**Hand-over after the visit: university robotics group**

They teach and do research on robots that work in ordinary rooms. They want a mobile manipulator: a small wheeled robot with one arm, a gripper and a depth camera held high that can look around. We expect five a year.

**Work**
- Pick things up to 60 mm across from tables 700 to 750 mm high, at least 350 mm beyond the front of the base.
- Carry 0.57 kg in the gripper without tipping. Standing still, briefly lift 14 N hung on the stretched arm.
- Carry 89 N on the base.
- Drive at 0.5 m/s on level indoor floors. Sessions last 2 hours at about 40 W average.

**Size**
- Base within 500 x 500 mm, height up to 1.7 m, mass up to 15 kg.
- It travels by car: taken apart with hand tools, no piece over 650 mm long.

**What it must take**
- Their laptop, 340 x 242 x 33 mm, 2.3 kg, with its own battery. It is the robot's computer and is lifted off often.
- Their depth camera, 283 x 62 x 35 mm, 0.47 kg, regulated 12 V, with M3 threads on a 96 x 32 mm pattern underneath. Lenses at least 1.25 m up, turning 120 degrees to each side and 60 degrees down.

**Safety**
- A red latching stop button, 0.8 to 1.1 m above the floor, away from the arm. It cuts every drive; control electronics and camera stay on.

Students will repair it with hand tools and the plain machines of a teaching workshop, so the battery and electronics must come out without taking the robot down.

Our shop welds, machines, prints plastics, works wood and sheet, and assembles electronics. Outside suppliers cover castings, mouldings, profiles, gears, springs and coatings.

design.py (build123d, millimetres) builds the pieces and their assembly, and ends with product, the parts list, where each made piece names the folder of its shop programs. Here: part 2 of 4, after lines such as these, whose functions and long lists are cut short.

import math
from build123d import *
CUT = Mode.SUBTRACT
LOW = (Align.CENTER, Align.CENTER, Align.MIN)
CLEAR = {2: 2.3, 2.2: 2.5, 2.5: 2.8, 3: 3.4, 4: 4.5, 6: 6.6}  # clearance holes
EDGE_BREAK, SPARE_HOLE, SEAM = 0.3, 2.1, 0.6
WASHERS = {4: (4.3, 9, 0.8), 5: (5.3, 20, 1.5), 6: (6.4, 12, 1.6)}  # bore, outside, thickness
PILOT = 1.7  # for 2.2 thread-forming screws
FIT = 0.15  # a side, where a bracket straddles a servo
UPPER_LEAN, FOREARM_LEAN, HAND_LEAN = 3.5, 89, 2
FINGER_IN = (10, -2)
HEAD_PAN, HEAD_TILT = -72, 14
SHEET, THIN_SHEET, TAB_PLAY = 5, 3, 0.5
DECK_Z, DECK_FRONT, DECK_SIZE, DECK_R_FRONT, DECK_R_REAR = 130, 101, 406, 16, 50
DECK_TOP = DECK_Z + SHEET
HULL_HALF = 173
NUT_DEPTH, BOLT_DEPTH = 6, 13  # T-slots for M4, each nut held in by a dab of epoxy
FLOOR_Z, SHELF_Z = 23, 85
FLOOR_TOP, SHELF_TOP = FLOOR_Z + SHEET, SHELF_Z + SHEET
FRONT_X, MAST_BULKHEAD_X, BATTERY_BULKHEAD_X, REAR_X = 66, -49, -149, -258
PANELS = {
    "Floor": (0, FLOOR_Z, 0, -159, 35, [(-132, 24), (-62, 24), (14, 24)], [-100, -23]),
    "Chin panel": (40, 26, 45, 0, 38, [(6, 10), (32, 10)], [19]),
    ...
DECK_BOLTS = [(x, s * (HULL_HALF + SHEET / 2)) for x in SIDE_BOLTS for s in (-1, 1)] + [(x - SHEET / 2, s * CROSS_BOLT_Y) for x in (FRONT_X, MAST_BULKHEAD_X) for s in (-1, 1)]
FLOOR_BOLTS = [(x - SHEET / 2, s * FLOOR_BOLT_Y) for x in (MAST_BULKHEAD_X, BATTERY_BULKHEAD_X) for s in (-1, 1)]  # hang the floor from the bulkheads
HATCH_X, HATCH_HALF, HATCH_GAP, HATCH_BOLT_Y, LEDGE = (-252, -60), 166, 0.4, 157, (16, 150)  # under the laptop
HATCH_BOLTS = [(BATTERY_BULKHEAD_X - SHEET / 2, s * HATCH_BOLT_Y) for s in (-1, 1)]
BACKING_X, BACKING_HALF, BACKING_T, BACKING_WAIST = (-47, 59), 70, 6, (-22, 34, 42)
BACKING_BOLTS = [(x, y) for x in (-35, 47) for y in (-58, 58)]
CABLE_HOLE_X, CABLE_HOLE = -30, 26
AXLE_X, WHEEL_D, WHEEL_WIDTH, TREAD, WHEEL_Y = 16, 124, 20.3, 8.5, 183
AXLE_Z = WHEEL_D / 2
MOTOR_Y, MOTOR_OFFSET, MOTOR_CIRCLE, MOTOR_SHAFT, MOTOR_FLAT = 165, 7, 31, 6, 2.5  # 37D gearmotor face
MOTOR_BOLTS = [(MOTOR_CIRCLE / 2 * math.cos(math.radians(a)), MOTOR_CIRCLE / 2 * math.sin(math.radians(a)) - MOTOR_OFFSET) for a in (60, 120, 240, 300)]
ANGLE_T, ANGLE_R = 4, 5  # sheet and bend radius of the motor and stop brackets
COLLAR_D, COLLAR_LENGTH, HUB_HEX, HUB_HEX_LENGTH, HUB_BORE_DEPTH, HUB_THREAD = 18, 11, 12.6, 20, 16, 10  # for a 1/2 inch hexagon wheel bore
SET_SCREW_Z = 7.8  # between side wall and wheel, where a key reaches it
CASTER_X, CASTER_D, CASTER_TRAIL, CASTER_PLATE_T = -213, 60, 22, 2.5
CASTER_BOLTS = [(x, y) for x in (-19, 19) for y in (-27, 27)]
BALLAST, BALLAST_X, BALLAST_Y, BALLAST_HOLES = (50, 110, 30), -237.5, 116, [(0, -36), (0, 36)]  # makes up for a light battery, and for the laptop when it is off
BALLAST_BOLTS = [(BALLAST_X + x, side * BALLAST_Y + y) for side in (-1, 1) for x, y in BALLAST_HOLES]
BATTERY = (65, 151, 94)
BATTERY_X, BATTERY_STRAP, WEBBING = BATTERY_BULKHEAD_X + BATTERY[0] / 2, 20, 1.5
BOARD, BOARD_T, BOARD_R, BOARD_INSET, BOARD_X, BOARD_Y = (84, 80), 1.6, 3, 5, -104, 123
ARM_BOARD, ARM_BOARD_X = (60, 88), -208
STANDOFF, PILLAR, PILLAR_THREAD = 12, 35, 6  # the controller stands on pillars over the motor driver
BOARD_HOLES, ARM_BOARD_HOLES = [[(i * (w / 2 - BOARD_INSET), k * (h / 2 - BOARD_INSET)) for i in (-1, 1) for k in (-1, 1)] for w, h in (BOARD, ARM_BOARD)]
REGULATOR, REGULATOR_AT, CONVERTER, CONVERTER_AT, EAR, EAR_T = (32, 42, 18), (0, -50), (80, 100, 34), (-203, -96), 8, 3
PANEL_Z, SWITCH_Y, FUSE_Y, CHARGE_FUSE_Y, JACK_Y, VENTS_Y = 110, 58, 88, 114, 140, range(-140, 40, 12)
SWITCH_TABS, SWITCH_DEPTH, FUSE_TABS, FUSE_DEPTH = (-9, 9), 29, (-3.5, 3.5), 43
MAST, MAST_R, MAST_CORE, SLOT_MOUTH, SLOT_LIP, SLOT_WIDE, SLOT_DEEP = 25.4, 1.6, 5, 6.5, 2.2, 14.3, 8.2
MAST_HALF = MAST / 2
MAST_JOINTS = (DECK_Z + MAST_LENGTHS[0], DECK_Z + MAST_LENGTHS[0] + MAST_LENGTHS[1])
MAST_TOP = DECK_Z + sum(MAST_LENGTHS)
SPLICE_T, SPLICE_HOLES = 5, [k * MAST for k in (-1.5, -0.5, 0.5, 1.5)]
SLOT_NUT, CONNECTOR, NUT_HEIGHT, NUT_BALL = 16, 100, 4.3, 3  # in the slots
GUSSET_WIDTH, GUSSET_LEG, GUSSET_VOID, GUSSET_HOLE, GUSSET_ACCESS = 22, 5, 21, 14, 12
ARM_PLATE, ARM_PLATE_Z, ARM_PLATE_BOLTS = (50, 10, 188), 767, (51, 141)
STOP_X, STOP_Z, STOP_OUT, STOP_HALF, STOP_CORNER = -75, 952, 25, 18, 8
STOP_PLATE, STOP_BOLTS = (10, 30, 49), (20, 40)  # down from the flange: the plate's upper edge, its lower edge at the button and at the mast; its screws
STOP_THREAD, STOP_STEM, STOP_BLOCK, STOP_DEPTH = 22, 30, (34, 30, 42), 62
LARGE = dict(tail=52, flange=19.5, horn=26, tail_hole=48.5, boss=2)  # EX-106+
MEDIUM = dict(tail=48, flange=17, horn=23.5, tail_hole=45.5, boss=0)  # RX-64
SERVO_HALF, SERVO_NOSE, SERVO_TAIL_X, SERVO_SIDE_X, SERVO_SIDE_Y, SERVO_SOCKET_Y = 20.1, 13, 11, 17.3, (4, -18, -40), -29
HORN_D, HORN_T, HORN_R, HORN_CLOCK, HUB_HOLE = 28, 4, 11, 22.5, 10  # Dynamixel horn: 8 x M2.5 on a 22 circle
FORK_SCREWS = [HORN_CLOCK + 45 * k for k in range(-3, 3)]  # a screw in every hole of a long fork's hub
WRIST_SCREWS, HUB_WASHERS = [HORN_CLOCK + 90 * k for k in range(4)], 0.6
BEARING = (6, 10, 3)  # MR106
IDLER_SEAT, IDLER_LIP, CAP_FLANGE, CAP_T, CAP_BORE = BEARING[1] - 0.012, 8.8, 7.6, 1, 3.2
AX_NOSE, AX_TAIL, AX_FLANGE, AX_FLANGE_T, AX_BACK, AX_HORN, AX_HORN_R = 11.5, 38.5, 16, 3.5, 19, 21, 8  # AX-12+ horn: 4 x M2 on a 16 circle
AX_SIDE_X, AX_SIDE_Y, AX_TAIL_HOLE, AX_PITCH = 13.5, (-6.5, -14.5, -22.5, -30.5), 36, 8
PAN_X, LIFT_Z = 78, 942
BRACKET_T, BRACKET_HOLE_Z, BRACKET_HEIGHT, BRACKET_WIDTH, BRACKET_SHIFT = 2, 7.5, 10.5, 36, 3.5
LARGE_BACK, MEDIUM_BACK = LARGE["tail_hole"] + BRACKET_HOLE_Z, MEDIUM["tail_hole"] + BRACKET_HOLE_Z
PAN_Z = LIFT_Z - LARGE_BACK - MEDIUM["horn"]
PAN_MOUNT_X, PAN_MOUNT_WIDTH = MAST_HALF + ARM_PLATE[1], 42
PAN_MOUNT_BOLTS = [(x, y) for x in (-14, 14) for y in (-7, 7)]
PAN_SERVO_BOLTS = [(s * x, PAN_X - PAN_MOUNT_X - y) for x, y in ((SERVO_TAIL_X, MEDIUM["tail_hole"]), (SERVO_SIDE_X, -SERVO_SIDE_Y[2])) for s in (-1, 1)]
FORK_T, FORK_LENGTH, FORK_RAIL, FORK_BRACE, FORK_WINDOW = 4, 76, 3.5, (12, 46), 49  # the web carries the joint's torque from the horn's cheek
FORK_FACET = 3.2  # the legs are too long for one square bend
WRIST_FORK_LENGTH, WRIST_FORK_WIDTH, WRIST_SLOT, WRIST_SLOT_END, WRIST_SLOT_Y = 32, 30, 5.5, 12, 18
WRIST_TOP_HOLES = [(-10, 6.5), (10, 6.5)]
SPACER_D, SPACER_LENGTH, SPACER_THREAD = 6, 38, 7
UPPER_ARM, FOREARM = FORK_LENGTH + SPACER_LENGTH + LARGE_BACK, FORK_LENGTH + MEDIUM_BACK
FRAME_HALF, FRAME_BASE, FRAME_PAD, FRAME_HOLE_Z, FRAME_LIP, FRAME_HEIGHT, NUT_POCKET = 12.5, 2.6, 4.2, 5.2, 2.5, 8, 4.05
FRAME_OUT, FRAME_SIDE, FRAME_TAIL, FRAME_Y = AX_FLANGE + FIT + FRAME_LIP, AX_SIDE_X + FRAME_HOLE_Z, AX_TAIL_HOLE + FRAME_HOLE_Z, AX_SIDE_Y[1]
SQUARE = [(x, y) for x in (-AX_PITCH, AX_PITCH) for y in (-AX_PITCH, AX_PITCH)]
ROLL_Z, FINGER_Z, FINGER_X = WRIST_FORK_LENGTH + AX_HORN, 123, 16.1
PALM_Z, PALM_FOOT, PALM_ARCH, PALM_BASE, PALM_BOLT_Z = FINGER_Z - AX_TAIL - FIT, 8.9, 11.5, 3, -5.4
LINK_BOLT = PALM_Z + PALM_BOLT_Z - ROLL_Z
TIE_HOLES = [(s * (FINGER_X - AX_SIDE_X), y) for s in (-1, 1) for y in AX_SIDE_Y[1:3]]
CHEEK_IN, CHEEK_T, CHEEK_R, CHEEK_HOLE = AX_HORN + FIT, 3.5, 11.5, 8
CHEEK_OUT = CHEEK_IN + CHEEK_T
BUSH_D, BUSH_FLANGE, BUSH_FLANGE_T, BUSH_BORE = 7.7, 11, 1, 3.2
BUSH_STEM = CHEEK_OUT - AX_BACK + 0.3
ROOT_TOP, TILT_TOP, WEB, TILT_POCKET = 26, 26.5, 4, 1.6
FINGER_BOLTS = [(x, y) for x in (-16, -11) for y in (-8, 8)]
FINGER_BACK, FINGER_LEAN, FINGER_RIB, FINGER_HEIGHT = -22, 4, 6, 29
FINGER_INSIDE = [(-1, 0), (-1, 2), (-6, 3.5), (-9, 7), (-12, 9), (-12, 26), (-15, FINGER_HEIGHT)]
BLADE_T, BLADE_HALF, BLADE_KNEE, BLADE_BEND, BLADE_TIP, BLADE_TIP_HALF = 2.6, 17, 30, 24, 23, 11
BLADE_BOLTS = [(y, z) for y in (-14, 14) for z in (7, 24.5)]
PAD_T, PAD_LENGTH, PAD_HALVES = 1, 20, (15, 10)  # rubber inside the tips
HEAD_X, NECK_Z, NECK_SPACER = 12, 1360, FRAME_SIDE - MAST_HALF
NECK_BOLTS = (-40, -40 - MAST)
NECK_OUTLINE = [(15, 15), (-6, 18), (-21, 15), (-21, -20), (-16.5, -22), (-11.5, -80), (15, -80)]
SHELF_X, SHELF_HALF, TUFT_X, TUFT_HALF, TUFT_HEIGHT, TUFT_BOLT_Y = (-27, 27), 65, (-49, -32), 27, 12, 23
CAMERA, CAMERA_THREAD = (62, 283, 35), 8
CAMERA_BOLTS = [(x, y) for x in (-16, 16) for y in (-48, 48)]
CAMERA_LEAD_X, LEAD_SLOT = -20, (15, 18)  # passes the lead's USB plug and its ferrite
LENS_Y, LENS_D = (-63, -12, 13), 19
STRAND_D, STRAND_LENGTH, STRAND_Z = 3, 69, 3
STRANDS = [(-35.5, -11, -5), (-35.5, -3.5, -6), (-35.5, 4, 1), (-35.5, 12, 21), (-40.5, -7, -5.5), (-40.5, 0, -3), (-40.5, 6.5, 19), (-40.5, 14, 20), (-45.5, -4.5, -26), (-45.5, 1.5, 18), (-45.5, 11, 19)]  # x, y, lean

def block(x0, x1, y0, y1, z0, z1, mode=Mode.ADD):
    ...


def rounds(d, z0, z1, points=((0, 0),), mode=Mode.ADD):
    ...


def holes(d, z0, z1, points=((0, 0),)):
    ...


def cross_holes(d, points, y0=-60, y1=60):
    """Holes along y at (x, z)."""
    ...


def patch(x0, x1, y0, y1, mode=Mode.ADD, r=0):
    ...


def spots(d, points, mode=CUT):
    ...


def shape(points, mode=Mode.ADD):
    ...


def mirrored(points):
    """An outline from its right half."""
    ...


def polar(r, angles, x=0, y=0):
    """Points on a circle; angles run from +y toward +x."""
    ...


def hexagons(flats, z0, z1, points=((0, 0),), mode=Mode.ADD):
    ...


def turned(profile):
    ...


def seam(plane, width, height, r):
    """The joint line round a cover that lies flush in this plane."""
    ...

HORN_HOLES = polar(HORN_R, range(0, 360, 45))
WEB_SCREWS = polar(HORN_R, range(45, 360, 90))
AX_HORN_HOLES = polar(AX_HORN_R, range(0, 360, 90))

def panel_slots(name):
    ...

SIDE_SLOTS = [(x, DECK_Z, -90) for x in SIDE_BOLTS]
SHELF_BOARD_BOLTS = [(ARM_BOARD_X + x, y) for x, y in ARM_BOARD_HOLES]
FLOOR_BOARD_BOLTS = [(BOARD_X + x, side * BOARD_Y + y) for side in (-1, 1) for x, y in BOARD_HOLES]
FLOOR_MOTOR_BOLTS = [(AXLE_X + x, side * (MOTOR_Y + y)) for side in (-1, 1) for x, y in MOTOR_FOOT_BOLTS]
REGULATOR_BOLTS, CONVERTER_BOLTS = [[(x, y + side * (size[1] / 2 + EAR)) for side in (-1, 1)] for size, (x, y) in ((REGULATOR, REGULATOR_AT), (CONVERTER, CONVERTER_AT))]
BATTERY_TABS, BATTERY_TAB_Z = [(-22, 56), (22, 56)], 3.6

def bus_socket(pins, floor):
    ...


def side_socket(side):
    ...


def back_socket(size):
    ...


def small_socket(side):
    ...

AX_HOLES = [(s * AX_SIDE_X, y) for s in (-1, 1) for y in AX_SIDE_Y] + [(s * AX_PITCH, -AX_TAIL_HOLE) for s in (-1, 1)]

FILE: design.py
def make_small_servo():
    """The case of an AX-12+."""
    with BuildPart() as case:
        with BuildSketch():
            shape(mirrored([(8.3, AX_NOSE), (12.3, AX_NOSE - 4), (12.3, -35)]))
        extrude(amount=AX_FLANGE, both=True)
        for z in (-AX_FLANGE, AX_FLANGE - AX_FLANGE_T):
            with BuildSketch(Plane.XY.offset(z)):
                shape(mirrored([(12.3, -1), (14.8, -4), (14.8, -33), (10, -37.5)]))
                spots(5, AX_HOLES, Mode.ADD)
                spots(2, AX_HOLES)
            extrude(amount=AX_FLANGE_T)
        with BuildSketch():
            shape(mirrored([(10.5, -12), (10.5, -30), (8, -32.5)]))
        extrude(amount=AX_BACK)
        with BuildSketch():
            shape(mirrored([(7, 9), (10.5, 5.5), (10.5, -30), (8, -32.5)]))
        extrude(amount=-AX_BACK)
        block(-8, 8, -25, -19, AX_BACK - 0.3, AX_BACK, CUT)  # label seat
        for side in (-1, 1):
            bus_socket(3, small_socket(side))
        holes(3, -AX_BACK, 8 - AX_BACK)
        holes(8.06, AX_FLANGE - 8, AX_FLANGE)
    return case.part


def make_small_horn():
    with BuildPart() as horn:
        rounds(22, AX_FLANGE + 0.5, AX_HORN)
        rounds(8, AX_FLANGE - 8, AX_HORN)
        holes(2, AX_FLANGE + 0.5, AX_HORN, AX_HORN_HOLES)
        holes(6, AX_HORN - 2.5, AX_HORN)
        rounds(5, AX_HORN - 2.5, AX_HORN - 0.2)  # the horn's own screw
    return horn.part


def make_idler():
    c, seat, lip = EDGE_BREAK, IDLER_SEAT / 2, HORN_T - BEARING[2]
    with BuildPart() as idler:
        turned([(IDLER_LIP / 2, 0), (HORN_D / 2, 0), (HORN_D / 2, HORN_T - c), (HORN_D / 2 - c, HORN_T), (seat + c, HORN_T), (seat, HORN_T - c), (seat, lip), (IDLER_LIP / 2, lip)])
        holes(2.5, 0, HORN_T, HORN_HOLES)
    return idler.part


def make_ring(bore, outside, width):
    with BuildPart() as ring:
        rounds(outside, 0, width)
        holes(bore, 0, width)
    return ring.part


def shouldered(bore, stem_d, stem, flange_d, flange):
    """The section of a flanged sleeve; z = 0 is the flange's underside."""
    c = EDGE_BREAK
    return [(bore / 2, -stem), (stem_d / 2 - c, -stem), (stem_d / 2, c - stem), (stem_d / 2, 0), (flange_d / 2, 0), (flange_d / 2, flange), (bore / 2, flange)]


CAP = (CAP_BORE, BEARING[0] - 0.01, BEARING[2] - 0.2, CAP_FLANGE, CAP_T)
BUSH = (BUSH_BORE, BUSH_D, BUSH_STEM, BUSH_FLANGE, BUSH_FLANGE_T)


def make_idler_cap():
    with BuildPart() as cap:
        turned(shouldered(*CAP))
    return cap.part


def make_pivot_bush():
    with BuildPart() as bush:
        turned(shouldered(*BUSH))
    return bush.part


# Arm brackets: a U of sheet, the web's outer face on z = 0, the cheeks rising at +y and -y

def fold(cheek, inside, t=BRACKET_T, facet=0):
    """Bends have an inner radius of one thickness. With a facet, each corner is two bends of 45 degrees with so much flat between them."""
    with BuildSketch(Plane.YZ) as section:
        with BuildSketch(mode=Mode.PRIVATE) as room:
            patch(-inside, inside, t, 130)
            if facet:
                chamfer(room.vertices().group_by(Axis.Y)[0], (facet + 2 * t * math.tan(math.pi / 8)) / math.sqrt(2))
            fillet(room.vertices(), t)
        offset(room.sketch, t)
        add(room.sketch, mode=CUT)
    extrude(section.sketch, 30, both=True)
    extrude(Plane.XZ * cheek, 40, both=True, mode=Mode.INTERSECT)


def end_bracket_cheek():
    with BuildSketch() as cheek:
        patch(BRACKET_SHIFT - BRACKET_WIDTH / 2, BRACKET_SHIFT + BRACKET_WIDTH / 2, 0, BRACKET_HEIGHT)
        fillet(cheek.vertices().group_by(Axis.Y)[-1], 1)
    return cheek.sketch


END_BRACKET_HOLES = [(x + shift, BRACKET_HOLE_Z) for x in (-SERVO_TAIL_X, SERVO_TAIL_X) for shift in (0, 2 * BRACKET_SHIFT)]


def make_end_bracket(size, web_holes):
    with BuildPart() as bracket:
        fold(end_bracket_cheek(), size["flange"] + FIT)
        cross_holes(CLEAR[2.5], END_BRACKET_HOLES)
        holes(CLEAR[2.5], 0, BRACKET_T, web_holes)
        holes(HUB_HOLE, 0, BRACKET_T)
    return bracket.part


def pan_mount_cheek():
    notch = PAN_SERVO_BOLTS[0][1] + 3
    with BuildSketch() as cheek:
        shape(mirrored([(PAN_MOUNT_WIDTH / 2, 0), (PAN_MOUNT_WIDTH / 2, notch + 6), (14.8, notch + 6), (14.8, notch + 3.5), (11.3, notch)]))
        fillet([v for v in cheek.vertices() if v.Y > 1], 1)
    return cheek.sketch


def make_pan_mount():
    with BuildPart() as mount:
        fold(pan_mount_cheek(), MEDIUM["flange"] + FIT)
        cross_holes(CLEAR[2.5], PAN_SERVO_BOLTS)
        holes(CLEAR[4], 0, BRACKET_T, PAN_MOUNT_BOLTS)
    return mount.part


def long_fork_cheek():
    half, (low, high) = HORN_D / 2, FORK_BRACE
    inner, middle = half - FORK_RAIL, (low + high) / 2
    with BuildSketch() as windows:
        patch(-inner, inner, low, high)
        with Locations((0, middle)):
            for side in (-1, 1):
                Rectangle(60, 3, rotation=side * math.degrees(math.atan2(high - low, 2 * inner)), mode=CUT)
        for side in (-1, 1):
            patch(side * 1.8, side * inner, FORK_WINDOW, FORK_LENGTH - 8)
        spots(HORN_D + 5, [(0, FORK_LENGTH)])
        fillet(windows.vertices(), 0.7)
    with BuildSketch() as cheek:
        patch(-half, half, 0, FORK_LENGTH)
        spots(HORN_D, [(0, FORK_LENGTH)], Mode.ADD)
        add(windows.sketch, mode=CUT)
        spots(HUB_HOLE, [(0, FORK_LENGTH)])
        shape(mirrored([(HUB_HOLE / 2, FORK_LENGTH), (HUB_HOLE / 2, FORK_LENGTH + 5), (HUB_HOLE / 2 + 3, FORK_LENGTH + half)]), CUT)  # lead-in for the horn's boss
    return cheek.sketch


FORK_HOLES = polar(-HORN_R, FORK_SCREWS, 0, FORK_LENGTH)


def make_long_fork():
    with BuildPart() as fork:
        fold(long_fork_cheek(), LARGE["horn"] + FIT, FORK_T, FORK_FACET)
        cross_holes(CLEAR[2.5], FORK_HOLES)
        holes(CLEAR[2.5], 0, FORK_T, WEB_SCREWS)
        holes(HUB_HOLE, 0, FORK_T)
    return fork.part


def wrist_fork_cheek():
    half, hub = WRIST_FORK_WIDTH / 2, WRIST_FORK_LENGTH
    with BuildSketch() as cheek:
        shape(mirrored([(half, 0), (half, 8), (half - 4.5, 19), (half - 4.5, hub)]))
        spots(WRIST_FORK_WIDTH, [(0, hub)], Mode.ADD)
        fillet([v for v in cheek.vertices() if 1 < v.Y < hub], 3)
        spots(HUB_HOLE, [(0, hub)])
        spots(CLEAR[2.5], polar(HORN_R, [HORN_CLOCK + 45 * k for k in range(8)], 0, hub))
        spots(SPARE_HOLE, polar(HORN_R, range(0, 360, 90), 0, hub) + [(-8, 15.5), (8, 15.5)])
    return cheek.sketch


def make_wrist_fork():
    with BuildPart() as fork:
        fold(wrist_fork_cheek(), MEDIUM["horn"] + FIT)
        for side in (-1, 1):
            block(-WRIST_SLOT / 2, WRIST_SLOT / 2, side * WRIST_SLOT_Y, side * 30, 0, WRIST_SLOT_END, CUT)
            holes(WRIST_SLOT, 0, BRACKET_T, [(0, side * WRIST_SLOT_Y)])
        cross_holes(WRIST_SLOT, [(0, WRIST_SLOT_END)])
        cross_holes(SPARE_HOLE, WRIST_TOP_HOLES)
        holes(CLEAR[2], 0, BRACKET_T, AX_HORN_HOLES)
        holes(CHEEK_HOLE, 0, BRACKET_T)
    return fork.part


def make_spacer():
    with BuildPart() as spacer:
        rounds(SPACER_D, 0, SPACER_LENGTH)
        chamfer(spacer.edges().filter_by(GeomType.CIRCLE), EDGE_BREAK)
        for end, way in ((0, 1), (SPACER_LENGTH, -1)):
            holes(2.5, end, end + way * SPACER_THREAD)
            holes(2.05, end, end + way * (SPACER_THREAD + 2))
    return spacer.part


# Hand and neck

def make_servo_frame():
    """Grips an AX-12+ by its side or its tail."""
    with BuildPart() as frame:
        with BuildSketch(Plane.XZ) as lip:
            patch(-FRAME_HALF, FRAME_HALF, 0, FRAME_HEIGHT)
            chamfer(lip.vertices().group_by(Axis.Y)[-1], 2)
        extrude(amount=FRAME_OUT, both=True)
        block(-FRAME_HALF, FRAME_HALF, -AX_FLANGE - FIT, AX_FLANGE + FIT, FRAME_BASE, FRAME_HEIGHT, CUT)
        block(-FRAME_HALF, FRAME_HALF, -12, 12, FRAME_BASE, FRAME_PAD)
        hexagons(NUT_POCKET, FRAME_BASE, FRAME_PAD, SQUARE, CUT)
        holes(4.5, FRAME_BASE, FRAME_PAD, AX_HORN_HOLES)
        holes(CLEAR[2], 0, FRAME_PAD, SQUARE + AX_HORN_HOLES)
        holes(6, 0, FRAME_PAD)
        cross_holes(CLEAR[2], [(k * AX_PITCH, FRAME_HOLE_Z) for k in (-1, 0, 1)])
    return frame.part


LINK_PALM_HOLES = [(x, LINK_BOLT) for x in (-AX_PITCH, AX_PITCH)]


def make_link_plate():
    with BuildPart() as plate:
        with BuildSketch():
            patch(-FRAME_HALF, FRAME_HALF, -FRAME_HALF, LINK_BOLT + 4.5, r=2)
        extrude(amount=THIN_SHEET)
        holes(CLEAR[2], 0, THIN_SHEET, SQUARE)
        holes(CLEAR[2.2], 0, THIN_SHEET, LINK_PALM_HOLES)
    return plate.part


PALM_HOLES = [(side * FINGER_X + x, FINGER_Z - AX_TAIL_HOLE - PALM_Z) for side in (-1, 1) for x in (-AX_PITCH, AX_PITCH)]


def make_palm():
    with BuildPart() as palm:
        with BuildSketch(Plane.XZ):
            shape(mirrored([(FRAME_SIDE + 2.5, -PALM_FOOT), (29, -0.5), (29, 3.5), (27, 5.5)]))
            shape(mirrored([(PALM_ARCH - 2, -PALM_FOOT), (PALM_ARCH - 2, 1 - PALM_FOOT), (PALM_ARCH, 3 - PALM_FOOT), (PALM_ARCH, -PALM_BASE)]), CUT)
        extrude(amount=FRAME_OUT, both=True)
        block(-30, 30, -AX_FLANGE - FIT, AX_FLANGE + FIT, 0, 6, CUT)
        for side in (-1, 1):
            block(side * FRAME_SIDE, side * 30, -FRAME_HALF - 0.3, FRAME_HALF + 0.3, -PALM_FOOT, 0, CUT)
        block(-PALM_ARCH, PALM_ARCH, 2, FRAME_OUT, -PALM_FOOT, 0, CUT)  # way for the roll servo's plug and lead
        cross_holes(CLEAR[2], PALM_HOLES)
        with Locations(*[(0, y, PALM_BOLT_Z) for y in (-AX_PITCH, AX_PITCH)]):
            Cylinder(PILOT / 2, 60, rotation=(0, 90, 0), mode=CUT)
    return palm.part


def make_finger_tie():
    with BuildPart() as tie:
        with BuildSketch():
            patch(-5.4, 5.4, AX_SIDE_Y[2] - 3.5, AX_SIDE_Y[1] + 3.5, r=1.5)
        extrude(amount=THIN_SHEET)
        holes(CLEAR[2], 0, THIN_SHEET, TIE_HOLES)
    return tie.part


def hinge_frame(outline, top):
    """A plastic fork for an AX-12+: cheeks of this outline, under a web."""
    with BuildSketch(Plane.XZ) as cheek:
        shape(outline)
        Circle(CHEEK_R)
    with BuildSketch(Plane.YZ) as section:
        patch(-CHEEK_OUT, CHEEK_OUT, -30, top)
        chamfer(section.vertices().group_by(Axis.Y)[-1], 3)
        patch(-CHEEK_IN, CHEEK_IN, -40, top - WEB, CUT, 2)
    extrude(cheek.sketch, CHEEK_OUT, both=True)
    extrude(section.sketch, 40, both=True, mode=Mode.INTERSECT)
    cross_holes(CHEEK_HOLE, [(0, 0)])
    cross_holes(CLEAR[2], AX_HORN_HOLES)


def make_finger_root():
    with BuildPart() as root:
        hinge_frame([(1, ROOT_TOP), (-22, ROOT_TOP), (-22, ROOT_TOP - WEB - 2), (-25.5, 7.5), *polar(CHEEK_R, (222, 65))], ROOT_TOP)
        cross_holes(CLEAR[2], [(-14.5, 9)])
        block(-16.5, -8, -CHEEK_OUT, CHEEK_OUT, 16.5, 20, CUT)
        holes(CLEAR[2.2], ROOT_TOP - WEB, ROOT_TOP, FINGER_BOLTS)
    return root.part


BLADE_SEAT = Pos(FINGER_BACK, 0, 0.5) * Rot(0, FINGER_LEAN, 0)  # the blade's back, on the bracket
BLADE_TIP_SEAT = Pos(0, 0, BLADE_KNEE) * Rot(0, BLADE_BEND, 0)  # the tip's back, on the blade


def make_finger_bracket():
    with BuildPart() as bracket:
        with BuildSketch(Plane.XZ):
            shape([(FINGER_BACK, FINGER_HEIGHT), (FINGER_BACK, 0), *FINGER_INSIDE])
        extrude(amount=BLADE_HALF, both=True)
        with Locations(BLADE_SEAT):
            block(-5, BLADE_T, -2 * BLADE_HALF, 2 * BLADE_HALF, -5, 2 * FINGER_HEIGHT, CUT)
            block(2 * BLADE_T, 20, FINGER_RIB - BLADE_HALF, BLADE_HALF - FINGER_RIB, 8.5, 2 * FINGER_HEIGHT, CUT)  # leaves a rib on each side
            with Locations(*[(BLADE_T, y, z) for y, z in BLADE_BOLTS]):
                Cylinder(PILOT / 2, 2 * 4.7, rotation=(0, 90, 0), mode=CUT)
        holes(PILOT, 0, 6.2, FINGER_BOLTS)
    return bracket.part


def make_finger_blade():
    tip = polar(BLADE_TIP, [BLADE_BEND], 0, BLADE_KNEE)[0]
    with BuildPart() as blade:
        with BuildSketch(Plane.XZ):
            shape([(0, 0), (0, BLADE_KNEE), tip, *polar(BLADE_T, [90 + BLADE_BEND], *tip), (BLADE_T, BLADE_KNEE - BLADE_T * math.tan(math.radians(BLADE_BEND / 2))), (BLADE_T, 0)])
        extrude(amount=BLADE_HALF, both=True)
        with BuildSketch(Plane.YZ):
            shape(mirrored([(BLADE_HALF, 0), (BLADE_HALF, BLADE_KNEE), (BLADE_TIP_HALF, tip[1])]))
        extrude(amount=30, both=True, mode=Mode.INTERSECT)
        with Locations(*[(0, y, z) for y, z in BLADE_BOLTS]):
            Cylinder(CLEAR[2.2] / 2, 2 * BLADE_T, rotation=(0, 90, 0), mode=CUT)
    return blade.part


def make_finger_pad():
    with BuildPart() as pad:
        with BuildSketch() as outline:
            shape(mirrored([(PAD_HALVES[0], -PAD_LENGTH), (PAD_HALVES[1], 0)]))
            fillet(outline.vertices(), 2)
        extrude(amount=PAD_T)
    return pad.part


def make_tilt_fork():
    with BuildPart() as fork:
        hinge_frame(mirrored([(CHEEK_R, 0), (CHEEK_R + 1, TILT_TOP)]), TILT_TOP)
        holes(CLEAR[2], TILT_TOP - WEB, TILT_TOP, SQUARE)
        hexagons(NUT_POCKET, TILT_TOP - WEB, TILT_TOP - WEB + TILT_POCKET, SQUARE, CUT)
    return fork.part


NECK_FRAME_HOLES = [(HEAD_X + FRAME_Y + x, y) for x, y in SQUARE]


def make_neck_plate():
    with BuildPart() as plate:
        with BuildSketch() as outline:
            shape(NECK_OUTLINE)
            fillet(outline.vertices(), 2)
            spots(CLEAR[6], [(0, y) for y in NECK_BOLTS])
        extrude(amount=SHEET)
        holes(CLEAR[2], 0, SHEET, NECK_FRAME_HOLES)
    return plate.part


def make_neck_spacer():
    with BuildPart() as spacer:
        with BuildSketch():
            patch(-10.5, 10.5, NECK_BOLTS[0] + 10, NECK_BOLTS[1] - 14, r=1)
            spots(CLEAR[6], [(0, y) for y in NECK_BOLTS])
        extrude(amount=NECK_SPACER)
    return spacer.part


TUFT_BOLTS = [(sum(TUFT_X) / 2, side * TUFT_BOLT_Y) for side in (-1, 1)]


def make_camera_shelf():
    with BuildPart() as shelf:
        with BuildSketch() as outline:
            patch(*SHELF_X, -SHELF_HALF, SHELF_HALF)
            patch(TUFT_X[0], 0, -TUFT_HALF - 2, TUFT_HALF + 2)
            fillet(outline.vertices(), 3)
            with Locations((CAMERA_LEAD_X, 0)):
                RectangleRounded(*LEAD_SLOT, 2, mode=CUT)
        extrude(amount=SHEET)
        holes(CLEAR[2], 0, SHEET, SQUARE)
        holes(CLEAR[2.2], 0, SHEET, TUFT_BOLTS)
        holes(CLEAR[3], 0, SHEET, CAMERA_BOLTS)
    return shelf.part


def make_camera_riser():
    with BuildPart() as riser:
        with BuildSketch():
            patch(*SHELF_X, -SHELF_HALF, SHELF_HALF, r=3)
            patch(2 * SHELF_X[0], 13, -13, 13, CUT, 3)  # room for the lead and the shelf's screw heads
            spots(CLEAR[3], CAMERA_BOLTS)
        extrude(amount=THIN_SHEET)
    return riser.part


def make_depth_camera():
    depth, width, height = CAMERA
    with BuildPart() as camera:
        for x, across, high, r in ((-depth / 2, width - 46, height - 4, 5), (3 - depth / 2, width - 40, height, 7), (depth / 2 - 8, width, height, 7), (depth / 2 - 2, width, height, 7), (depth / 2, width - 4, height - 4, 5)):
            with BuildSketch(Plane.YZ.offset(x)):
                with Locations((0, height / 2)):
                    RectangleRounded(across, high, r)
        loft(ruled=True)
        seam(Plane((depth / 2, 0, height / 2), (0, 1, 0), (1, 0, 0)), width - 7, height - 7, 3.5)  # front glass
        with Locations(*[(depth / 2, y, height / 2) for y in LENS_Y]):
            Cylinder(LENS_D / 2, 6, rotation=(0, 90, 0), mode=CUT)
        with Locations((depth / 2, -38, height / 2)):
            Cylinder(1.5, 1, rotation=(0, 90, 0), mode=CUT)  # lamp
        for side in (-1, 1):
            for x in range(-24, 20, 6):  # vents
                block(x, x + 2.5, side * (width / 2 - 3 - (depth / 2 - 8 - x) * 0.4), side * width, 8, height - 8, CUT)
        holes(3, 0, CAMERA_THREAD, CAMERA_BOLTS)
    return camera.part


def make_lens():
    with BuildPart() as lens:
        rounds(LENS_D, 0, 2)
        rounds(8, 2, 2.5)
    return lens.part


def make_projector_window():
    with BuildPart() as window:
        rounds(LENS_D, 0, 2.5)
    return window.part


STRAND_SEATS = [Pos(x, y, STRAND_Z) * Rot(-lean, 0, 0) for x, y, lean in STRANDS]


def make_tuft_holder():
    with BuildPart() as holder:
        block(*TUFT_X, -TUFT_HALF, TUFT_HALF, 0, TUFT_HEIGHT)
        fillet(holder.edges().filter_by(Axis.Z), 2)
        with Locations(*STRAND_SEATS):
            Cylinder(STRAND_D / 2 + 0.15, 2 * TUFT_HEIGHT, align=LOW, mode=CUT)
        holes(PILOT, 0, 7, TUFT_BOLTS)
    return holder.part


def make_tuft_strand():
    with BuildPart() as strand:
        rounds(STRAND_D, 0, STRAND_LENGTH)
    return strand.part


# Standard fasteners

HEADS = {"ISO7380": {2.5: (4.7, 1.4, 1.5), 3: (5.7, 1.65, 2), 4: (7.6, 2.2, 2.5), 5: (9.5, 2.75, 3), 6: (10.5, 3.3, 4)}, "ISO4762": {2.5: (4.5, 2.5, 2), 6: (10, 6, 5)},
         "ISO7045": {2: (4, 1.6, 0)}, "TAPPING": {2.2: (4.2, 1.8, 0)}, "ISO10642": {4: (8.96, 0, 2.5)}, "ISO4026": {4: (4, 0, 2), 6: (6, 0, 3)}}  # across, high, key
NUTS = {2: (4, 1.6), 2.5: (5, 2), 4: (7, 3.2)}


def make_screw(standard, d, length):
    across, high, key = HEADS[standard][d]
    r, tip = across / 2, 0.12 * d
    head = {"ISO4762": [(d / 2, 0), (r, 0), (r, high - 0.5), (r - 0.5, high)], "ISO10642": [(d / 2, d / 2 - r), (r, 0)], "ISO4026": [(r, 0)]}.get(standard)
    with BuildPart() as screw:
        with BuildSketch(Plane.XZ):
            with BuildLine():
                if head:
                    Polyline((0, high), (0, -length), (d / 2 - tip, -length), (d / 2, tip - length), *head, (0, high))
                else:
                    rim = (r, (0.15 if key else 0.45) * high)
                    Polyline((0.5 * r, high), (0, high), (0, -length), (d / 2 - tip, -length), (d / 2, tip - length), (d / 2, 0), (r, 0), rim)
                    RadiusArc(rim, (0.5 * r, high), -1.2 * r)
            make_face()
        revolve(axis=Axis.Z)
        if key:
            hexagons(key, high - 0.4 * d, high, mode=CUT)
        else:
            block(-0.9, 0.9, -0.25, 0.25, high - 0.9, high, CUT)
            block(-0.25, 0.25, -0.9, 0.9, high - 0.9, high, CUT)
    return screw.part


def make_hub_screw():
    """A cap screw M2.5 x 8 with a captive spring washer; z = 0 is under the washer."""
    shank = make_screw("ISO4762", 2.5, 8)
    with BuildPart() as screw:
        rounds(5, 0, HUB_WASHERS)
        with Locations((0, 0, HUB_WASHERS)):
            add(shank)
    return screw.part


def make_nut(d):
    with BuildPart() as nut:
        hexagons(NUTS[d][0], 0, NUTS[d][1])
        holes(d, 0, NUTS[d][1])
    return nut.part


def make_lock_nut():
    """ISO 10511 M4."""
    with BuildPart() as nut:
        hexagons(NUTS[4][0], 0, NUTS[4][1])
        rounds(6.4, NUTS[4][1], 5)
        holes(4, 0, 5)
    return nut.part


# Where each link stands

UP, DOWN, AHEAD, BACK, LEFT, RIGHT = (0, 0, 1), (0, 0, -1), (1, 0, 0), (-1, 0, 0), (0, 1, 0), (0, -1, 0)
WORLD, HORN_RIGHT, FLIP, ABOUT = Location(), Rot(90, 0, 0), Rot(180, 0, 0), Rot(0, 0, 180)
PAN = Pos(PAN_X, 0, PAN_Z) * Rot(0, 0, -90)
SHOULDER = Pos(PAN_X, 0, LIFT_Z)
UPPER = SHOULDER * Rot(0, UPPER_LEAN, 0)
ELBOW = UPPER * Pos(0, 0, UPPER_ARM)
FORE = ELBOW * Rot(0, FOREARM_LEAN - UPPER_LEAN, 0)
FORE_END = FORE * Pos(0, 0, FOREARM)
WRIST = FORE_END * Rot(0, HAND_LEAN - FOREARM_LEAN, 0)
ROLL = WRIST * Pos(0, 0, ROLL_Z) * FLIP
HAND = WRIST * Pos(0, -FRAME_Y, 0)
FINGER_SERVOS = [HAND * Pos(side * FINGER_X, 0, FINGER_Z) * HORN_RIGHT for side in (-1, 1)]
FINGERS = [HAND * Pos(-FINGER_X, 0, FINGER_Z) * Rot(0, FINGER_IN[0], 0), HAND * Pos(FINGER_X, 0, FINGER_Z) * ABOUT * Rot(0, FINGER_IN[1], 0)]
HEAD_PAN_SERVO = Pos(HEAD_X, 0, NECK_Z) * Rot(0, 0, -90)
NECK = Pos(HEAD_X, 0, NECK_Z + AX_HORN + FRAME_TAIL) * Rot(0, 0, HEAD_PAN)
HEAD = NECK * Rot(0, HEAD_TILT, 0)
SHELF = HEAD * Pos(0, 0, TILT_TOP)
CAMERA_SEAT = SHELF * Pos(0, 0, SHEET + THIN_SHEET)
DRIVER_SEAT, POWER_SEAT = [Pos(BOARD_X, side * BOARD_Y, FLOOR_TOP + STANDOFF) for side in (-1, 1)]
CONTROLLER_SEAT = DRIVER_SEAT * Pos(0, 0, BOARD_T + PILLAR)
ARM_BOARD_SEAT = Pos(ARM_BOARD_X, 0, SHELF_TOP + STANDOFF)
CASTER = Pos(CASTER_X, 0, SHELF_Z)
USB_PLUG = Pos(10, -76, DECK_TOP) * Rot(0, 0, 22)

AT, BODIES, JOINS = {}, {"base": []}, []


def facing(point, z, x=None):
    """A place at this point, with its z axis that way."""
    return Location(Plane(origin=point, z_dir=z, x_dir=x or (AHEAD if abs(z[0]) < 0.5 else LEFT)))


def point(place, x=0, y=0, z=0):
    return [round(v, 3) for v in (place * Pos(x, y, z)).position]


def way(place, direction=UP):
    return [round(v, 6) for v in (place * Pos(*direction)).position - place.position]


def fit(name, body, *places):
    """Enters copies of a piece on a body, and gives their names."""
    first = len(AT.setdefault(name, [])) + 1
    AT[name] += places
    copies = [f"{name}-{first + k}" for k in range(len(places))]
    BODIES.setdefault(body, []).extend(copies)
    return copies


def put(copies, direction=None, travel=40):
    return [{"put": copies, "from": list(direction), "travel": travel} if direction else {"put": copies}]


def drive_in(name, body, places, travel=20, direction=UP):
    """Copies that each come along their own axis: one step for each direction."""
    steps = {}
    for copy, place in zip(fit(name, body, *places), places):
        steps.setdefault(tuple(way(place, direction)), []).append(copy)
    return [step for along, copies in steps.items() for step in put(copies, along, travel)]


def group(name, steps, direction, travel=60):
    return [{"group": name, "steps": steps}] + put(["@" + name], direction, travel)


def on(place, points, z, under=False):
    """Places on a face of a piece, looking out of its top or its underside."""
    return [place * Pos(x, y, z) * (FLIP if under else WORLD) for x, y in points]


def on_cheeks(place, points, half):
    """Places on both outer cheeks of a U, at (x, z)."""
    return [place * facing((x, side * half, z), (0, side, 0)) for side in (-1, 1) for x, z in points]


def panel_place(name):
    x, z, slope = PANELS[name][:3]
    return Pos(x, 0, z) * Rot(0, -slope, 0)


def nutted(name, place, slots):
    """A sheet of the hull, and the nuts that are set in its T-slots on the bench."""
    sheet = fit(name, "base", place)
    nuts = fit("Hull nut", "base", *[place * Pos(x, y, SHEET / 2) * Rot(0, 0, angle) * facing((NUT_DEPTH, 0, 0), AHEAD, UP) for x, y, angle in slots])
    JOINS.extend([nut, sheet[0], "glue"] for nut in nuts)
    return put(sheet) + put(nuts, way(place), 8)


def panel(name):
    return nutted(name, panel_place(name), panel_slots(name))


def side_wall(name, y, direction):
    return group(name, nutted("Side wall", facing((0, y, 0), RIGHT), SIDE_SLOTS), direction, 50)

def tab_tips(name):
    """Places on the tips of a part's two tabs, looking along them."""
    place = AT[name][0]
    if name == "Battery":
        return [place * facing((x, y, BATTERY[2] + BATTERY_TAB_Z), LEFT) for x, y in BATTERY_TABS]
    tabs, depth = (SWITCH_TABS, SWITCH_DEPTH) if name == "Main switch" else (FUSE_TABS, FUSE_DEPTH)
    return on(place, [(0, y) for y in tabs], -depth, True)


def receptacles(name):
    steps = drive_in("Receptacle", "base", tab_tips(name), 10)
    JOINS.extend([copy, name + "-1", "press"] for step in steps for copy in step["put"])  # each grips its brass tab
    return steps


def wheel_drive(side, wheel):
    out = (0, side, 0)
    bracket = Pos(AXLE_X, side * MOTOR_Y, FLOOR_TOP) * (WORLD if side > 0 else ABOUT)
    motor = facing((AXLE_X, side * MOTOR_Y, AXLE_Z), out, (-side, 0, 0))
    hub = motor * Pos(0, 0, WHEEL_Y - COLLAR_LENGTH - MOTOR_Y)
    steps = put(fit("Motor bracket", "base", bracket))
    steps += put(fit("Gearmotor", "base", motor) + fit("Gearmotor shaft", wheel, motor), (0, -side, 0))
    steps += drive_in("Motor screw", "base", on(motor, MOTOR_BOLTS, ANGLE_T))
    steps += drive_in("Wheel hub", wheel, [hub])
    steps += drive_in("Set screw", wheel, [hub * facing((0, MOTOR_FLAT + 6, SET_SCREW_Z), LEFT), hub * facing((MOTOR_SHAFT / 2 + 6, 0, SET_SCREW_Z), AHEAD)], 10)
    return group(wheel + " drive", steps, UP)


def road_wheel(side, wheel):
    seat = facing((AXLE_X, side * WHEEL_Y, AXLE_Z), (0, side, 0), (-side, 0, 0))
    steps = put(fit("Wheel", wheel, seat) + fit("Tyre", wheel, seat), (0, side, 0))
    steps += drive_in("Wheel washer", wheel, [seat * Pos(0, 0, WHEEL_WIDTH)])
    return steps + drive_in("Wheel screw", wheel, [seat * Pos(0, 0, WHEEL_WIDTH + WASHERS[5][2])])


def screwed(screw, washer, size, seats, travel=20):
    return drive_in(washer, "base", seats) + drive_in(screw, "base", [seat * Pos(0, 0, WASHERS[size][2]) for seat in seats], travel)


def power_module(name, spot, bolts, z):
    steps = drive_in(name, "base", [Pos(*spot, z)]) + drive_in("Unit nut", "base", on(WORLD, bolts, z + EAR_T))
    return steps + screwed("Unit screw", "Hull washer", 4, on(WORLD, bolts, z - SHEET, True))


def under_hatch():
    """What goes in, and comes out again, with deck and mast in place."""
    steps = drive_in("Motor driver board", "base", [DRIVER_SEAT], 110) + drive_in("Pillar", "base", on(DRIVER_SEAT, BOARD_HOLES, BOARD_T), 110)
    for name, seat, screws in (("Controller board", CONTROLLER_SEAT, BOARD_HOLES), ("Power board", POWER_SEAT, BOARD_HOLES), ("Arm board", ARM_BOARD_SEAT, ARM_BOARD_HOLES)):
        steps += drive_in(name, "base", [seat], 110) + drive_in("Board screw", "base", on(seat, screws, BOARD_T))
    steps += drive_in("Battery", "base", [Pos(BATTERY_X, 0, FLOOR_TOP)], 115) + receptacles("Battery")
    steps += [{"put": fit("Battery strap", "base", Pos(BATTERY_X, 0, FLOOR_TOP)), "in_place": "tied"}]
    JOINS.extend([["Battery strap-1", "Battery-1", "tie"], ["Battery strap-1", "Floor-1", "tie"]])
    return steps + drive_in("Hatch", "base", [Pos(0, 0, DECK_Z)]) + drive_in("Deck screw", "base", on(WORLD, HATCH_BOLTS, DECK_TOP))


def standoffs(bolts, z):
    return drive_in("Standoff", "base", on(WORLD, bolts, z + SHEET)) + drive_in("Standoff screw", "base", on(WORLD, bolts, z, True))


def base():
    steps = panel("Floor") + drive_in("Battery cleat", "base", [Pos(BATTERY_X + BATTERY[0] / 2, 0, FLOOR_TOP)])
    JOINS.append(["Battery cleat-1", "Floor-1", "glue"])  # solvent cement
    steps += wheel_drive(-1, "right wheel") + wheel_drive(1, "left wheel")
    steps += screwed("Drive screw", "Hull washer", 4, on(WORLD, FLOOR_MOTOR_BOLTS, FLOOR_Z, True)) + standoffs(FLOOR_BOARD_BOLTS, FLOOR_Z)
    steps += power_module("Camera regulator", REGULATOR_AT, REGULATOR_BOLTS, FLOOR_TOP)
    for name in ("Battery bulkhead", "Mast bulkhead"):
        steps += group(name.lower(), panel(name), UP, 110)
    steps += drive_in("Wall screw", "base", on(WORLD, FLOOR_BOLTS, FLOOR_Z, True))

    tail = panel("Caster shelf")
    tail += put(fit("Ballast", "base", *[Pos(BALLAST_X, side * BALLAST_Y, SHELF_Z) for side in (-1, 1)]), DOWN)
    tail += drive_in("Deck screw", "base", on(WORLD, BALLAST_BOLTS, SHELF_TOP))
    caster_wheel = CASTER * facing((-CASTER_TRAIL, 0, CASTER_D / 2 - SHELF_Z), LEFT)
    tail += put(fit("Caster plate", "base", CASTER) + fit("Caster fork", "caster", CASTER) + fit("Caster wheel", "caster wheel", caster_wheel), DOWN)
    tail += drive_in("Unit nut", "base", on(CASTER, CASTER_BOLTS, -CASTER_PLATE_T, True), 5)
    tail += screwed("Unit screw", "Hull washer", 4, on(CASTER, CASTER_BOLTS, SHEET))
    tail += power_module("Arm converter", CONVERTER_AT, CONVERTER_BOLTS, SHELF_TOP) + standoffs(SHELF_BOARD_BOLTS, SHELF_Z)
    steps += group("tail", tail, BACK) + side_wall("right wall", -HULL_HALF, RIGHT)
    switches = panel("Rear panel")
    switches += put(fit("Main switch", "base", facing((REAR_X, SWITCH_Y, PANEL_Z), BACK)), AHEAD)
    switches += drive_in("Fuse holder", "base", [facing((REAR_X - SHEET, FUSE_Y, PANEL_Z), BACK)], 50)
    switches += drive_in("Charging fuse holder", "base", [facing((REAR_X - SHEET, CHARGE_FUSE_Y, PANEL_Z), BACK)], 50)
    switches += drive_in("Charging socket", "base", [facing((REAR_X - SHEET, JACK_Y, PANEL_Z), BACK)], 30)
    switches += drive_in("Panel nut", "base", [facing((REAR_X - SHEET, SWITCH_Y, PANEL_Z), BACK), *[facing((REAR_X, y, PANEL_Z), AHEAD) for y in (FUSE_Y, CHARGE_FUSE_Y, JACK_Y)]], 45)
    steps += group("switch panel", switches + receptacles("Main switch") + receptacles("Fuse holder"), LEFT, 380)
    for name in ("Chin panel", "Front wall"):
        steps += group(name.lower(), panel(name), LEFT, 380)
    steps += side_wall("left wall", HULL_HALF + SHEET, LEFT)
    bolts = [(panel_place(name), bolt, side) for name, sizes in PANELS.items() for bolt in sizes[6] for side in (-1, 1)]
    steps += drive_in("Wall screw", "base", [place * facing((bolt, side * (HULL_HALF + SHEET), SHEET / 2), (0, side, 0)) for place, bolt, side in bolts])
    steps += road_wheel(-1, "right wheel") + road_wheel(1, "left wheel")

    deck = put(fit("Deck", "base", Pos(0, 0, DECK_Z))) + put(fit("Backing plate", "base", Pos(0, 0, DECK_Z - BACKING_T)), DOWN)
    deck += put(fit("Hatch ledge", "base", *[Pos(x, 0, DECK_Z - SHEET) for x in (REAR_X + LEDGE[0] / 2 + HATCH_GAP, MAST_BULKHEAD_X - SHEET - LEDGE[0] / 2 - HATCH_GAP)]), DOWN)
    JOINS.extend([f"Hatch ledge-{k}", "Deck-1", "glue"] for k in (1, 2))  # solvent cement
    deck += drive_in("Backing screw", "base", on(WORLD, BACKING_BOLTS, DECK_TOP))
    deck += drive_in("Grommet", "base", [Pos(CABLE_HOLE_X, 0, DECK_Z)])
    return steps + group("deck", deck, UP) + drive_in("Deck screw", "base", on(WORLD, DECK_BOLTS, DECK_TOP))


def in_slot(side, z, depth):
    """A place on the middle line of one of the mast's faces, so far out from it."""
    return facing((side[0] * (MAST_HALF + depth), side[1] * (MAST_HALF + depth), z), side, (-side[1], side[0], 0))


def slot_nuts(side, heights, top):
    return [step for z in sorted(heights) for step in put(fit("Slot nut", "base", in_slot(side, z, -SLOT_LIP)), UP, top - z + 20)]


def splice(joint, name):
    """Joins the next section to the one below: a plate on the back face, and a connector that lines up and ties the front slots."""
    low, high = [joint + z for z in SPLICE_HOLES[:2]], [joint + z for z in SPLICE_HOLES[2:]]
    set_screws = lambda heights: drive_in("Connector screw", "base", [in_slot(AHEAD, z, -SLOT_LIP) for z in heights], 12)
    steps = slot_nuts(BACK, low, joint) + put(fit("Slot connector", "base", in_slot(AHEAD, joint, -SLOT_LIP)), UP, CONNECTOR) + set_screws(low)
    section = put(fit(name, "base", Pos(0, 0, joint)))
    for z in high[::-1]:
        section += put(fit("Slot nut", "base", in_slot(BACK, z, -SLOT_LIP)), DOWN, z - joint + 20)
    steps += group(name.lower(), section, UP, 70) + drive_in("Splice plate", "base", [in_slot(BACK, joint, 0)])
    return steps + drive_in("Mast screw", "base", [in_slot(BACK, z, SPLICE_T) for z in low + high]) + set_screws(high)


STOP_BRACKET = Pos(STOP_X, -MAST_HALF, STOP_Z) * FLIP
STOP_BUTTON = Pos(STOP_X, STOP_OUT - MAST_HALF, STOP_Z)


def stop_button():
    heights = [STOP_Z - down for down in STOP_BOLTS]
    steps = slot_nuts(RIGHT, heights, MAST_JOINTS[1]) + put(fit("Stop bracket", "base", STOP_BRACKET), RIGHT)
    steps += drive_in("Stop screw", "base", [in_slot(RIGHT, z, ANGLE_T) for z in heights])
    steps += put(fit("Stop switch", "base", STOP_BUTTON) + fit("Stop mushroom", "base", STOP_BUTTON), UP, STOP_STEM + 10)
    steps += drive_in("Stop nut", "base", on(STOP_BUTTON, [(0, 0)], -ANGLE_T, True), STOP_STEM)
    JOINS.append(["Stop contact block-1", "Stop switch-1", "clamp"])
    return steps + put(fit("Stop contact block", "base", STOP_BUTTON), DOWN)


def mast():
    steps = put(fit("Lower mast", "base", Pos(0, 0, DECK_Z)), UP)
    for side, turn in ((RIGHT, ABOUT), (LEFT, WORLD)):
        gusset = Pos(0, side[1] * MAST_HALF, DECK_TOP) * turn
        steps += slot_nuts(side, [DECK_TOP + GUSSET_HOLE], MAST_JOINTS[0]) + put(fit("Foot gusset", "base", gusset), side)
        steps += drive_in("Mast screw", "base", [in_slot(side, DECK_TOP + GUSSET_HOLE, GUSSET_LEG)], 35)
        steps += drive_in("Foot screw", "base", [gusset * Pos(0, GUSSET_HOLE, GUSSET_LEG)], 40)
    steps += drive_in("Foot screw", "base", on(WORLD, [(0, 0)], DECK_Z - BACKING_T, True), 125)
    steps += splice(MAST_JOINTS[0], "Middle mast") + stop_button()
    steps += slot_nuts(AHEAD, [ARM_PLATE_Z + z for z in ARM_PLATE_BOLTS], MAST_JOINTS[1])
    steps += splice(MAST_JOINTS[1], "Upper mast")
    return steps + [step for side in (RIGHT, LEFT) for step in slot_nuts(side, [NECK_Z + z for z in NECK_BOLTS], MAST_TOP)]


def plug_in(name, body, servo, sockets):
    """Bus plugs in the sockets of the servo entered last."""
    steps = drive_in(name, body, [AT[servo][-1] * socket for socket in sockets], 10)
    JOINS.extend([copy, f"{servo}-{len(AT[servo])}", "press"] for step in steps for copy in step["put"])  # they hold by friction ramps, and pull out by hand
    return steps


def bracketed_servo(kind, size, link, body, next_link, next_body, turn):
    """A servo set tail first into its end bracket, with its horn and bus plugs."""
    servo, back = link * HORN_RIGHT, size["tail_hole"] + BRACKET_HOLE_Z
    steps = put(fit(kind + " servo", body, servo) + fit(kind + " horn", next_body, next_link * HORN_RIGHT * Rot(0, 0, HORN_CLOCK)), way(link), 30)
    steps += plug_in("RS-485 plug", body, kind + " servo", [side_socket(-1), side_socket(1)] if size is LARGE else [back_socket(size)])
    return steps + drive_in("Arm screw", body, on_cheeks(link * Pos(0, 0, -back) * turn, END_BRACKET_HOLES[::2], size["flange"] + FIT + BRACKET_T))


def idler(size, link, body, next_link, next_body):
    seat = next_link * HORN_RIGHT * Rot(0, 0, HORN_CLOCK) * FLIP * Pos(0, 0, size["horn"] - HORN_T)
    bearing = seat * Pos(0, 0, HORN_T - BEARING[2])
    disc, outer = fit("Idler", next_body, seat), fit("Idler bearing outer", next_body, bearing)
    JOINS.append([outer[0], disc[0], "press"])
    steps = group(next_body + " idler", put(disc) + put(outer + fit("Idler bearing inner", body, bearing), LEFT, 10), LEFT, 15)
    cap = link * facing((0, size["horn"], 0), LEFT)
    return steps, drive_in("Idler cap", body, [cap]) + drive_in("Pivot screw", body, [cap * Pos(0, 0, CAP_T)])


def hub_screws(link, body):
    return drive_in("Hub screw", body, on_cheeks(link, polar(HORN_R, FORK_SCREWS), LARGE["horn"] + FIT + FORK_T))


def side_frames(servo, body):
    """A frame on each side of an AX-12+, its four nuts laid in first. Gives the steps and the frames' places."""
    steps, frames = [], [servo * facing((side * FRAME_SIDE, FRAME_Y, 0), (-side, 0, 0)) for side in (-1, 1)]
    for frame in frames:
        copy = fit("Servo frame", body, frame)
        steps += group(copy[0].lower(), put(copy) + drive_in("Frame nut", body, on(frame, SQUARE, FRAME_BASE), 8), way(frame, DOWN), 20)
        steps += lip_screws(frame, body)
    return steps, frames


def lip_screws(frame, body):
    return drive_in("Frame screw", body, on_cheeks(frame, [(-AX_PITCH, FRAME_HOLE_Z), (AX_PITCH, FRAME_HOLE_Z)], FRAME_OUT), 8)


def small_servo(servo, body, horn, horn_body, socket, direction=None, travel=40):
    steps = put(fit("Small servo", body, servo) + fit("Small horn", horn_body, horn), direction, travel)
    return steps + plug_in("TTL plug", body, "Small servo", [small_socket(socket)])


def pivot(servo, body, horn, horn_body, screws):
    """Screws a plastic fork to the horn, and bushes its other cheek."""
    bush = servo * FLIP * Pos(0, 0, AX_BACK + BUSH_STEM)
    steps = drive_in("Horn screw", horn_body, on(horn, screws, CHEEK_OUT))
    return steps + drive_in("Pivot bush", body, [bush]) + drive_in("Bush screw", body, [bush * Pos(0, 0, BUSH_FLANGE_T)])


def hand():
    web = WRIST * Pos(0, 0, WRIST_FORK_LENGTH) * FLIP
    steps = small_servo(ROLL, "hand", ROLL, "wrist", 1)
    framing, frames = side_frames(ROLL, "hand")
    steps += framing
    plates = [frame * (FLIP if way(frame, LEFT)[2] < 0 else Rot(0, 180, 0)) for frame in frames]
    steps += drive_in("Link plate", "hand", plates) + drive_in("Horn screw", "hand", [p for plate in plates for p in on(plate, SQUARE, THIN_SHEET)])
    palm = HAND * Pos(0, 0, PALM_Z)
    steps += drive_in("Palm", "hand", [palm]) + drive_in("Plastic screw", "hand", [p for plate in plates for p in on(plate, LINK_PALM_HOLES, THIN_SHEET)])
    horns, bodies = [FINGERS[0] * HORN_RIGHT, FINGERS[1] * ABOUT * HORN_RIGHT], ("rear finger", "front finger")
    for servo, horn, body, socket in zip(FINGER_SERVOS, horns, bodies, (1, -1)):
        steps += small_servo(servo, "hand", horn, body, socket, way(HAND), 60)
    steps += drive_in("Frame screw", "hand", on_cheeks(palm, PALM_HOLES, FRAME_OUT))
    ties = [HAND * Pos(0, 0, FINGER_Z) * turn * HORN_RIGHT * Pos(0, 0, AX_FLANGE) for turn in (WORLD, ABOUT)]
    steps += drive_in("Finger tie", "hand", ties) + drive_in("Frame screw", "hand", [p for tie in ties for p in on(tie, TIE_HOLES, THIN_SHEET)])
    for servo, horn, finger, body in zip(FINGER_SERVOS, horns, FINGERS, bodies):
        bracket = finger * Pos(0, 0, ROOT_TOP)
        back = bracket * BLADE_SEAT
        parts = put(fit("Finger root", body, finger)) + drive_in("Finger bracket", body, [bracket])
        parts += drive_in("Plastic screw", body, on(finger, FINGER_BOLTS, ROOT_TOP - WEB, True))
        blade, pad = fit("Finger blade", body, back), fit("Finger pad", body, back * BLADE_TIP_SEAT * facing((BLADE_T, 0, BLADE_TIP - 0.5), AHEAD))
        JOINS.append([pad[0], blade[0], "glue"])
        parts += put(blade, way(back, BACK), 10) + drive_in("Blade screw", body, [back * facing((0, y, z), BACK) for y, z in BLADE_BOLTS])
        parts += put(pad, way(back * BLADE_TIP_SEAT, AHEAD), 10)
        steps += group(body, parts, way(finger), 50) + pivot(servo, "hand", horn, body, AX_HORN_HOLES[1::2])
    steps += put(fit("Wrist fork", "wrist", web), way(web), 20)
    return steps + drive_in("Frame screw", "wrist", on(web, AX_HORN_HOLES, BRACKET_T))


def arm():
    plate = facing((MAST_HALF, 0, ARM_PLATE_Z), AHEAD)
    mount = facing((PAN_MOUNT_X, 0, PAN_Z), AHEAD)
    parts = put(fit("Arm plate", "base", plate)) + drive_in("Pan mount", "base", [mount])
    parts += drive_in("Bracket screw", "base", on(mount, PAN_MOUNT_BOLTS, BRACKET_T))
    parts += put(fit("Medium servo", "base", PAN) + fit("Medium horn", "shoulder", PAN), AHEAD)
    parts += plug_in("RS-485 plug", "base", "Medium servo", [side_socket(-1), side_socket(1)])
    parts += drive_in("Arm screw", "base", on_cheeks(mount, PAN_SERVO_BOLTS, MEDIUM["flange"] + FIT + BRACKET_T))
    steps = group("arm mount", parts, AHEAD)
    seats = [(0, z) for z in ARM_PLATE_BOLTS]
    steps += screwed("Plate screw", "Plate washer", 6, on(plate, seats, ARM_PLATE[1]), 25)

    bracket = SHOULDER * Pos(0, 0, -LARGE_BACK) * ABOUT
    steps += drive_in("Large end bracket", "shoulder", [bracket]) + drive_in("Arm screw", "shoulder", on(bracket, HORN_HOLES, BRACKET_T))
    steps += bracketed_servo("Large", LARGE, SHOULDER, "shoulder", UPPER, "upper arm", ABOUT)

    seat, cap = idler(LARGE, SHOULDER, "shoulder", UPPER, "upper arm")
    fork, bracket = UPPER * Pos(0, 0, FORK_LENGTH) * Rot(0, 180, 0), ELBOW * Pos(0, 0, -LARGE_BACK)
    parts = put(fit("Long fork", "upper arm", fork)) + drive_in("Spacer", "upper arm", on(UPPER, WEB_SCREWS, FORK_LENGTH))
    parts += drive_in("Web screw", "upper arm", on(fork, WEB_SCREWS, FORK_T))
    parts += drive_in("Large end bracket", "upper arm", [bracket]) + drive_in("Arm screw", "upper arm", on(bracket, WEB_SCREWS, BRACKET_T))
    parts += bracketed_servo("Large", LARGE, ELBOW, "upper arm", FORE, "forearm", WORLD)
    steps += seat + cap + group("upper arm", parts, way(UPPER)) + hub_screws(UPPER, "upper arm")

    seat, cap = idler(LARGE, ELBOW, "upper arm", FORE, "forearm")
    fork, bracket = FORE * Pos(0, 0, FORK_LENGTH) * Rot(0, 180, 0), FORE * Pos(0, 0, FORK_LENGTH)
    parts = put(fit("Long fork", "forearm", fork)) + drive_in("Medium end bracket", "forearm", [bracket])
    parts += drive_in("Forearm nut", "forearm", on(fork, WEB_SCREWS, FORK_T)) + drive_in("Web screw", "forearm", on(bracket, WEB_SCREWS, BRACKET_T))
    parts += bracketed_servo("Medium", MEDIUM, FORE_END, "forearm", WRIST, "wrist", WORLD)
    steps += seat + cap + group("forearm", parts, way(FORE)) + hub_screws(FORE, "forearm")

    seat, cap = idler(MEDIUM, FORE_END, "forearm", WRIST, "wrist")
    steps += seat + group("hand", hand(), way(WRIST)) + cap
    return steps + drive_in("Arm screw", "wrist", on_cheeks(WRIST, polar(HORN_R, WRIST_SCREWS), MEDIUM["horn"] + FIT + BRACKET_T))


def head():
    tilt, horn, frame = NECK * HORN_RIGHT, HEAD * HORN_RIGHT, NECK * Pos(0, 0, -FRAME_TAIL)
    parts = small_servo(HEAD_PAN_SERVO, "base", NECK * Pos(0, 0, -FRAME_TAIL - AX_HORN), "neck", -1) + side_frames(HEAD_PAN_SERVO, "base")[0]
    parts += drive_in("Servo frame", "neck", [frame]) + drive_in("Frame screw", "neck", on(frame, AX_HORN_HOLES, FRAME_BASE))
    parts += small_servo(tilt, "neck", horn, "head", 1, UP) + lip_screws(frame, "neck")
    for side, y in ((RIGHT, -FRAME_SIDE), (LEFT, FRAME_SIDE + SHEET)):
        parts += put(fit("Neck plate", "base", facing((0, y, NECK_Z), RIGHT)), side)
        parts += drive_in("Shelf screw", "base", [facing((x, side[1] * (FRAME_SIDE + SHEET), NECK_Z + z), side) for x, z in NECK_FRAME_HOLES])
    steps = group("neck", parts, UP, 90)
    steps += put(fit("Neck spacer", "base", facing((0, -MAST_HALF, NECK_Z), RIGHT), facing((0, FRAME_SIDE, NECK_Z), RIGHT)), AHEAD)
    seats = [in_slot(side, NECK_Z + z, NECK_SPACER + SHEET) for side in (RIGHT, LEFT) for z in NECK_BOLTS]
    steps += screwed("Neck screw", "Neck washer", 6, seats, 25)

    parts = put(fit("Tilt fork", "head", HEAD)) + drive_in("Frame nut", "head", on(HEAD, SQUARE, TILT_TOP - WEB + TILT_POCKET, True))
    parts += drive_in("Camera shelf", "head", [SHELF]) + drive_in("Shelf screw", "head", on(SHELF, SQUARE, SHEET))
    parts += drive_in("Camera riser", "head", [SHELF * Pos(0, 0, SHEET)])
    lenses = [CAMERA_SEAT * facing((CAMERA[0] / 2 - 3, y, CAMERA[2] / 2), AHEAD) for y in LENS_Y]
    parts += put(fit("Depth camera", "head", CAMERA_SEAT) + fit("Projector window", "head", lenses[0]) + fit("Camera lens", "head", *lenses[1:]), way(HEAD))
    parts += drive_in("Camera screw", "head", on(SHELF, CAMERA_BOLTS, 0, True))
    holder = SHELF * Pos(0, 0, SHEET)
    tuft = put(fit("Tuft holder", "head", holder)) + drive_in("Tuft strand", "head", [holder * seat for seat in STRAND_SEATS], 15)
    JOINS.extend([f"Tuft strand-{k + 1}", "Tuft holder-1", "glue"] for k in range(len(STRANDS)))
    parts += group("tuft", tuft, way(HEAD)) + drive_in("Plastic screw", "head", on(SHELF, TUFT_BOLTS, 0, True))
    return steps + group("head", parts, way(HEAD)) + pivot(tilt, "neck", horn, "head", AX_HORN_HOLES)


FERRITE = Pos(-32.5, 2, 1391)
INLINE_PLUG = facing((53, -15, 1032), (1, 5, -2), (0, 2, 5))

# Where the harness is made fast: the tie's place on its link, and its lead's place on the tie
LIFT_TIES = [SHOULDER * Pos(SERVO_SIDE_X, LARGE["flange"], z) for z in SERVO_SIDE_Y[::-2]]
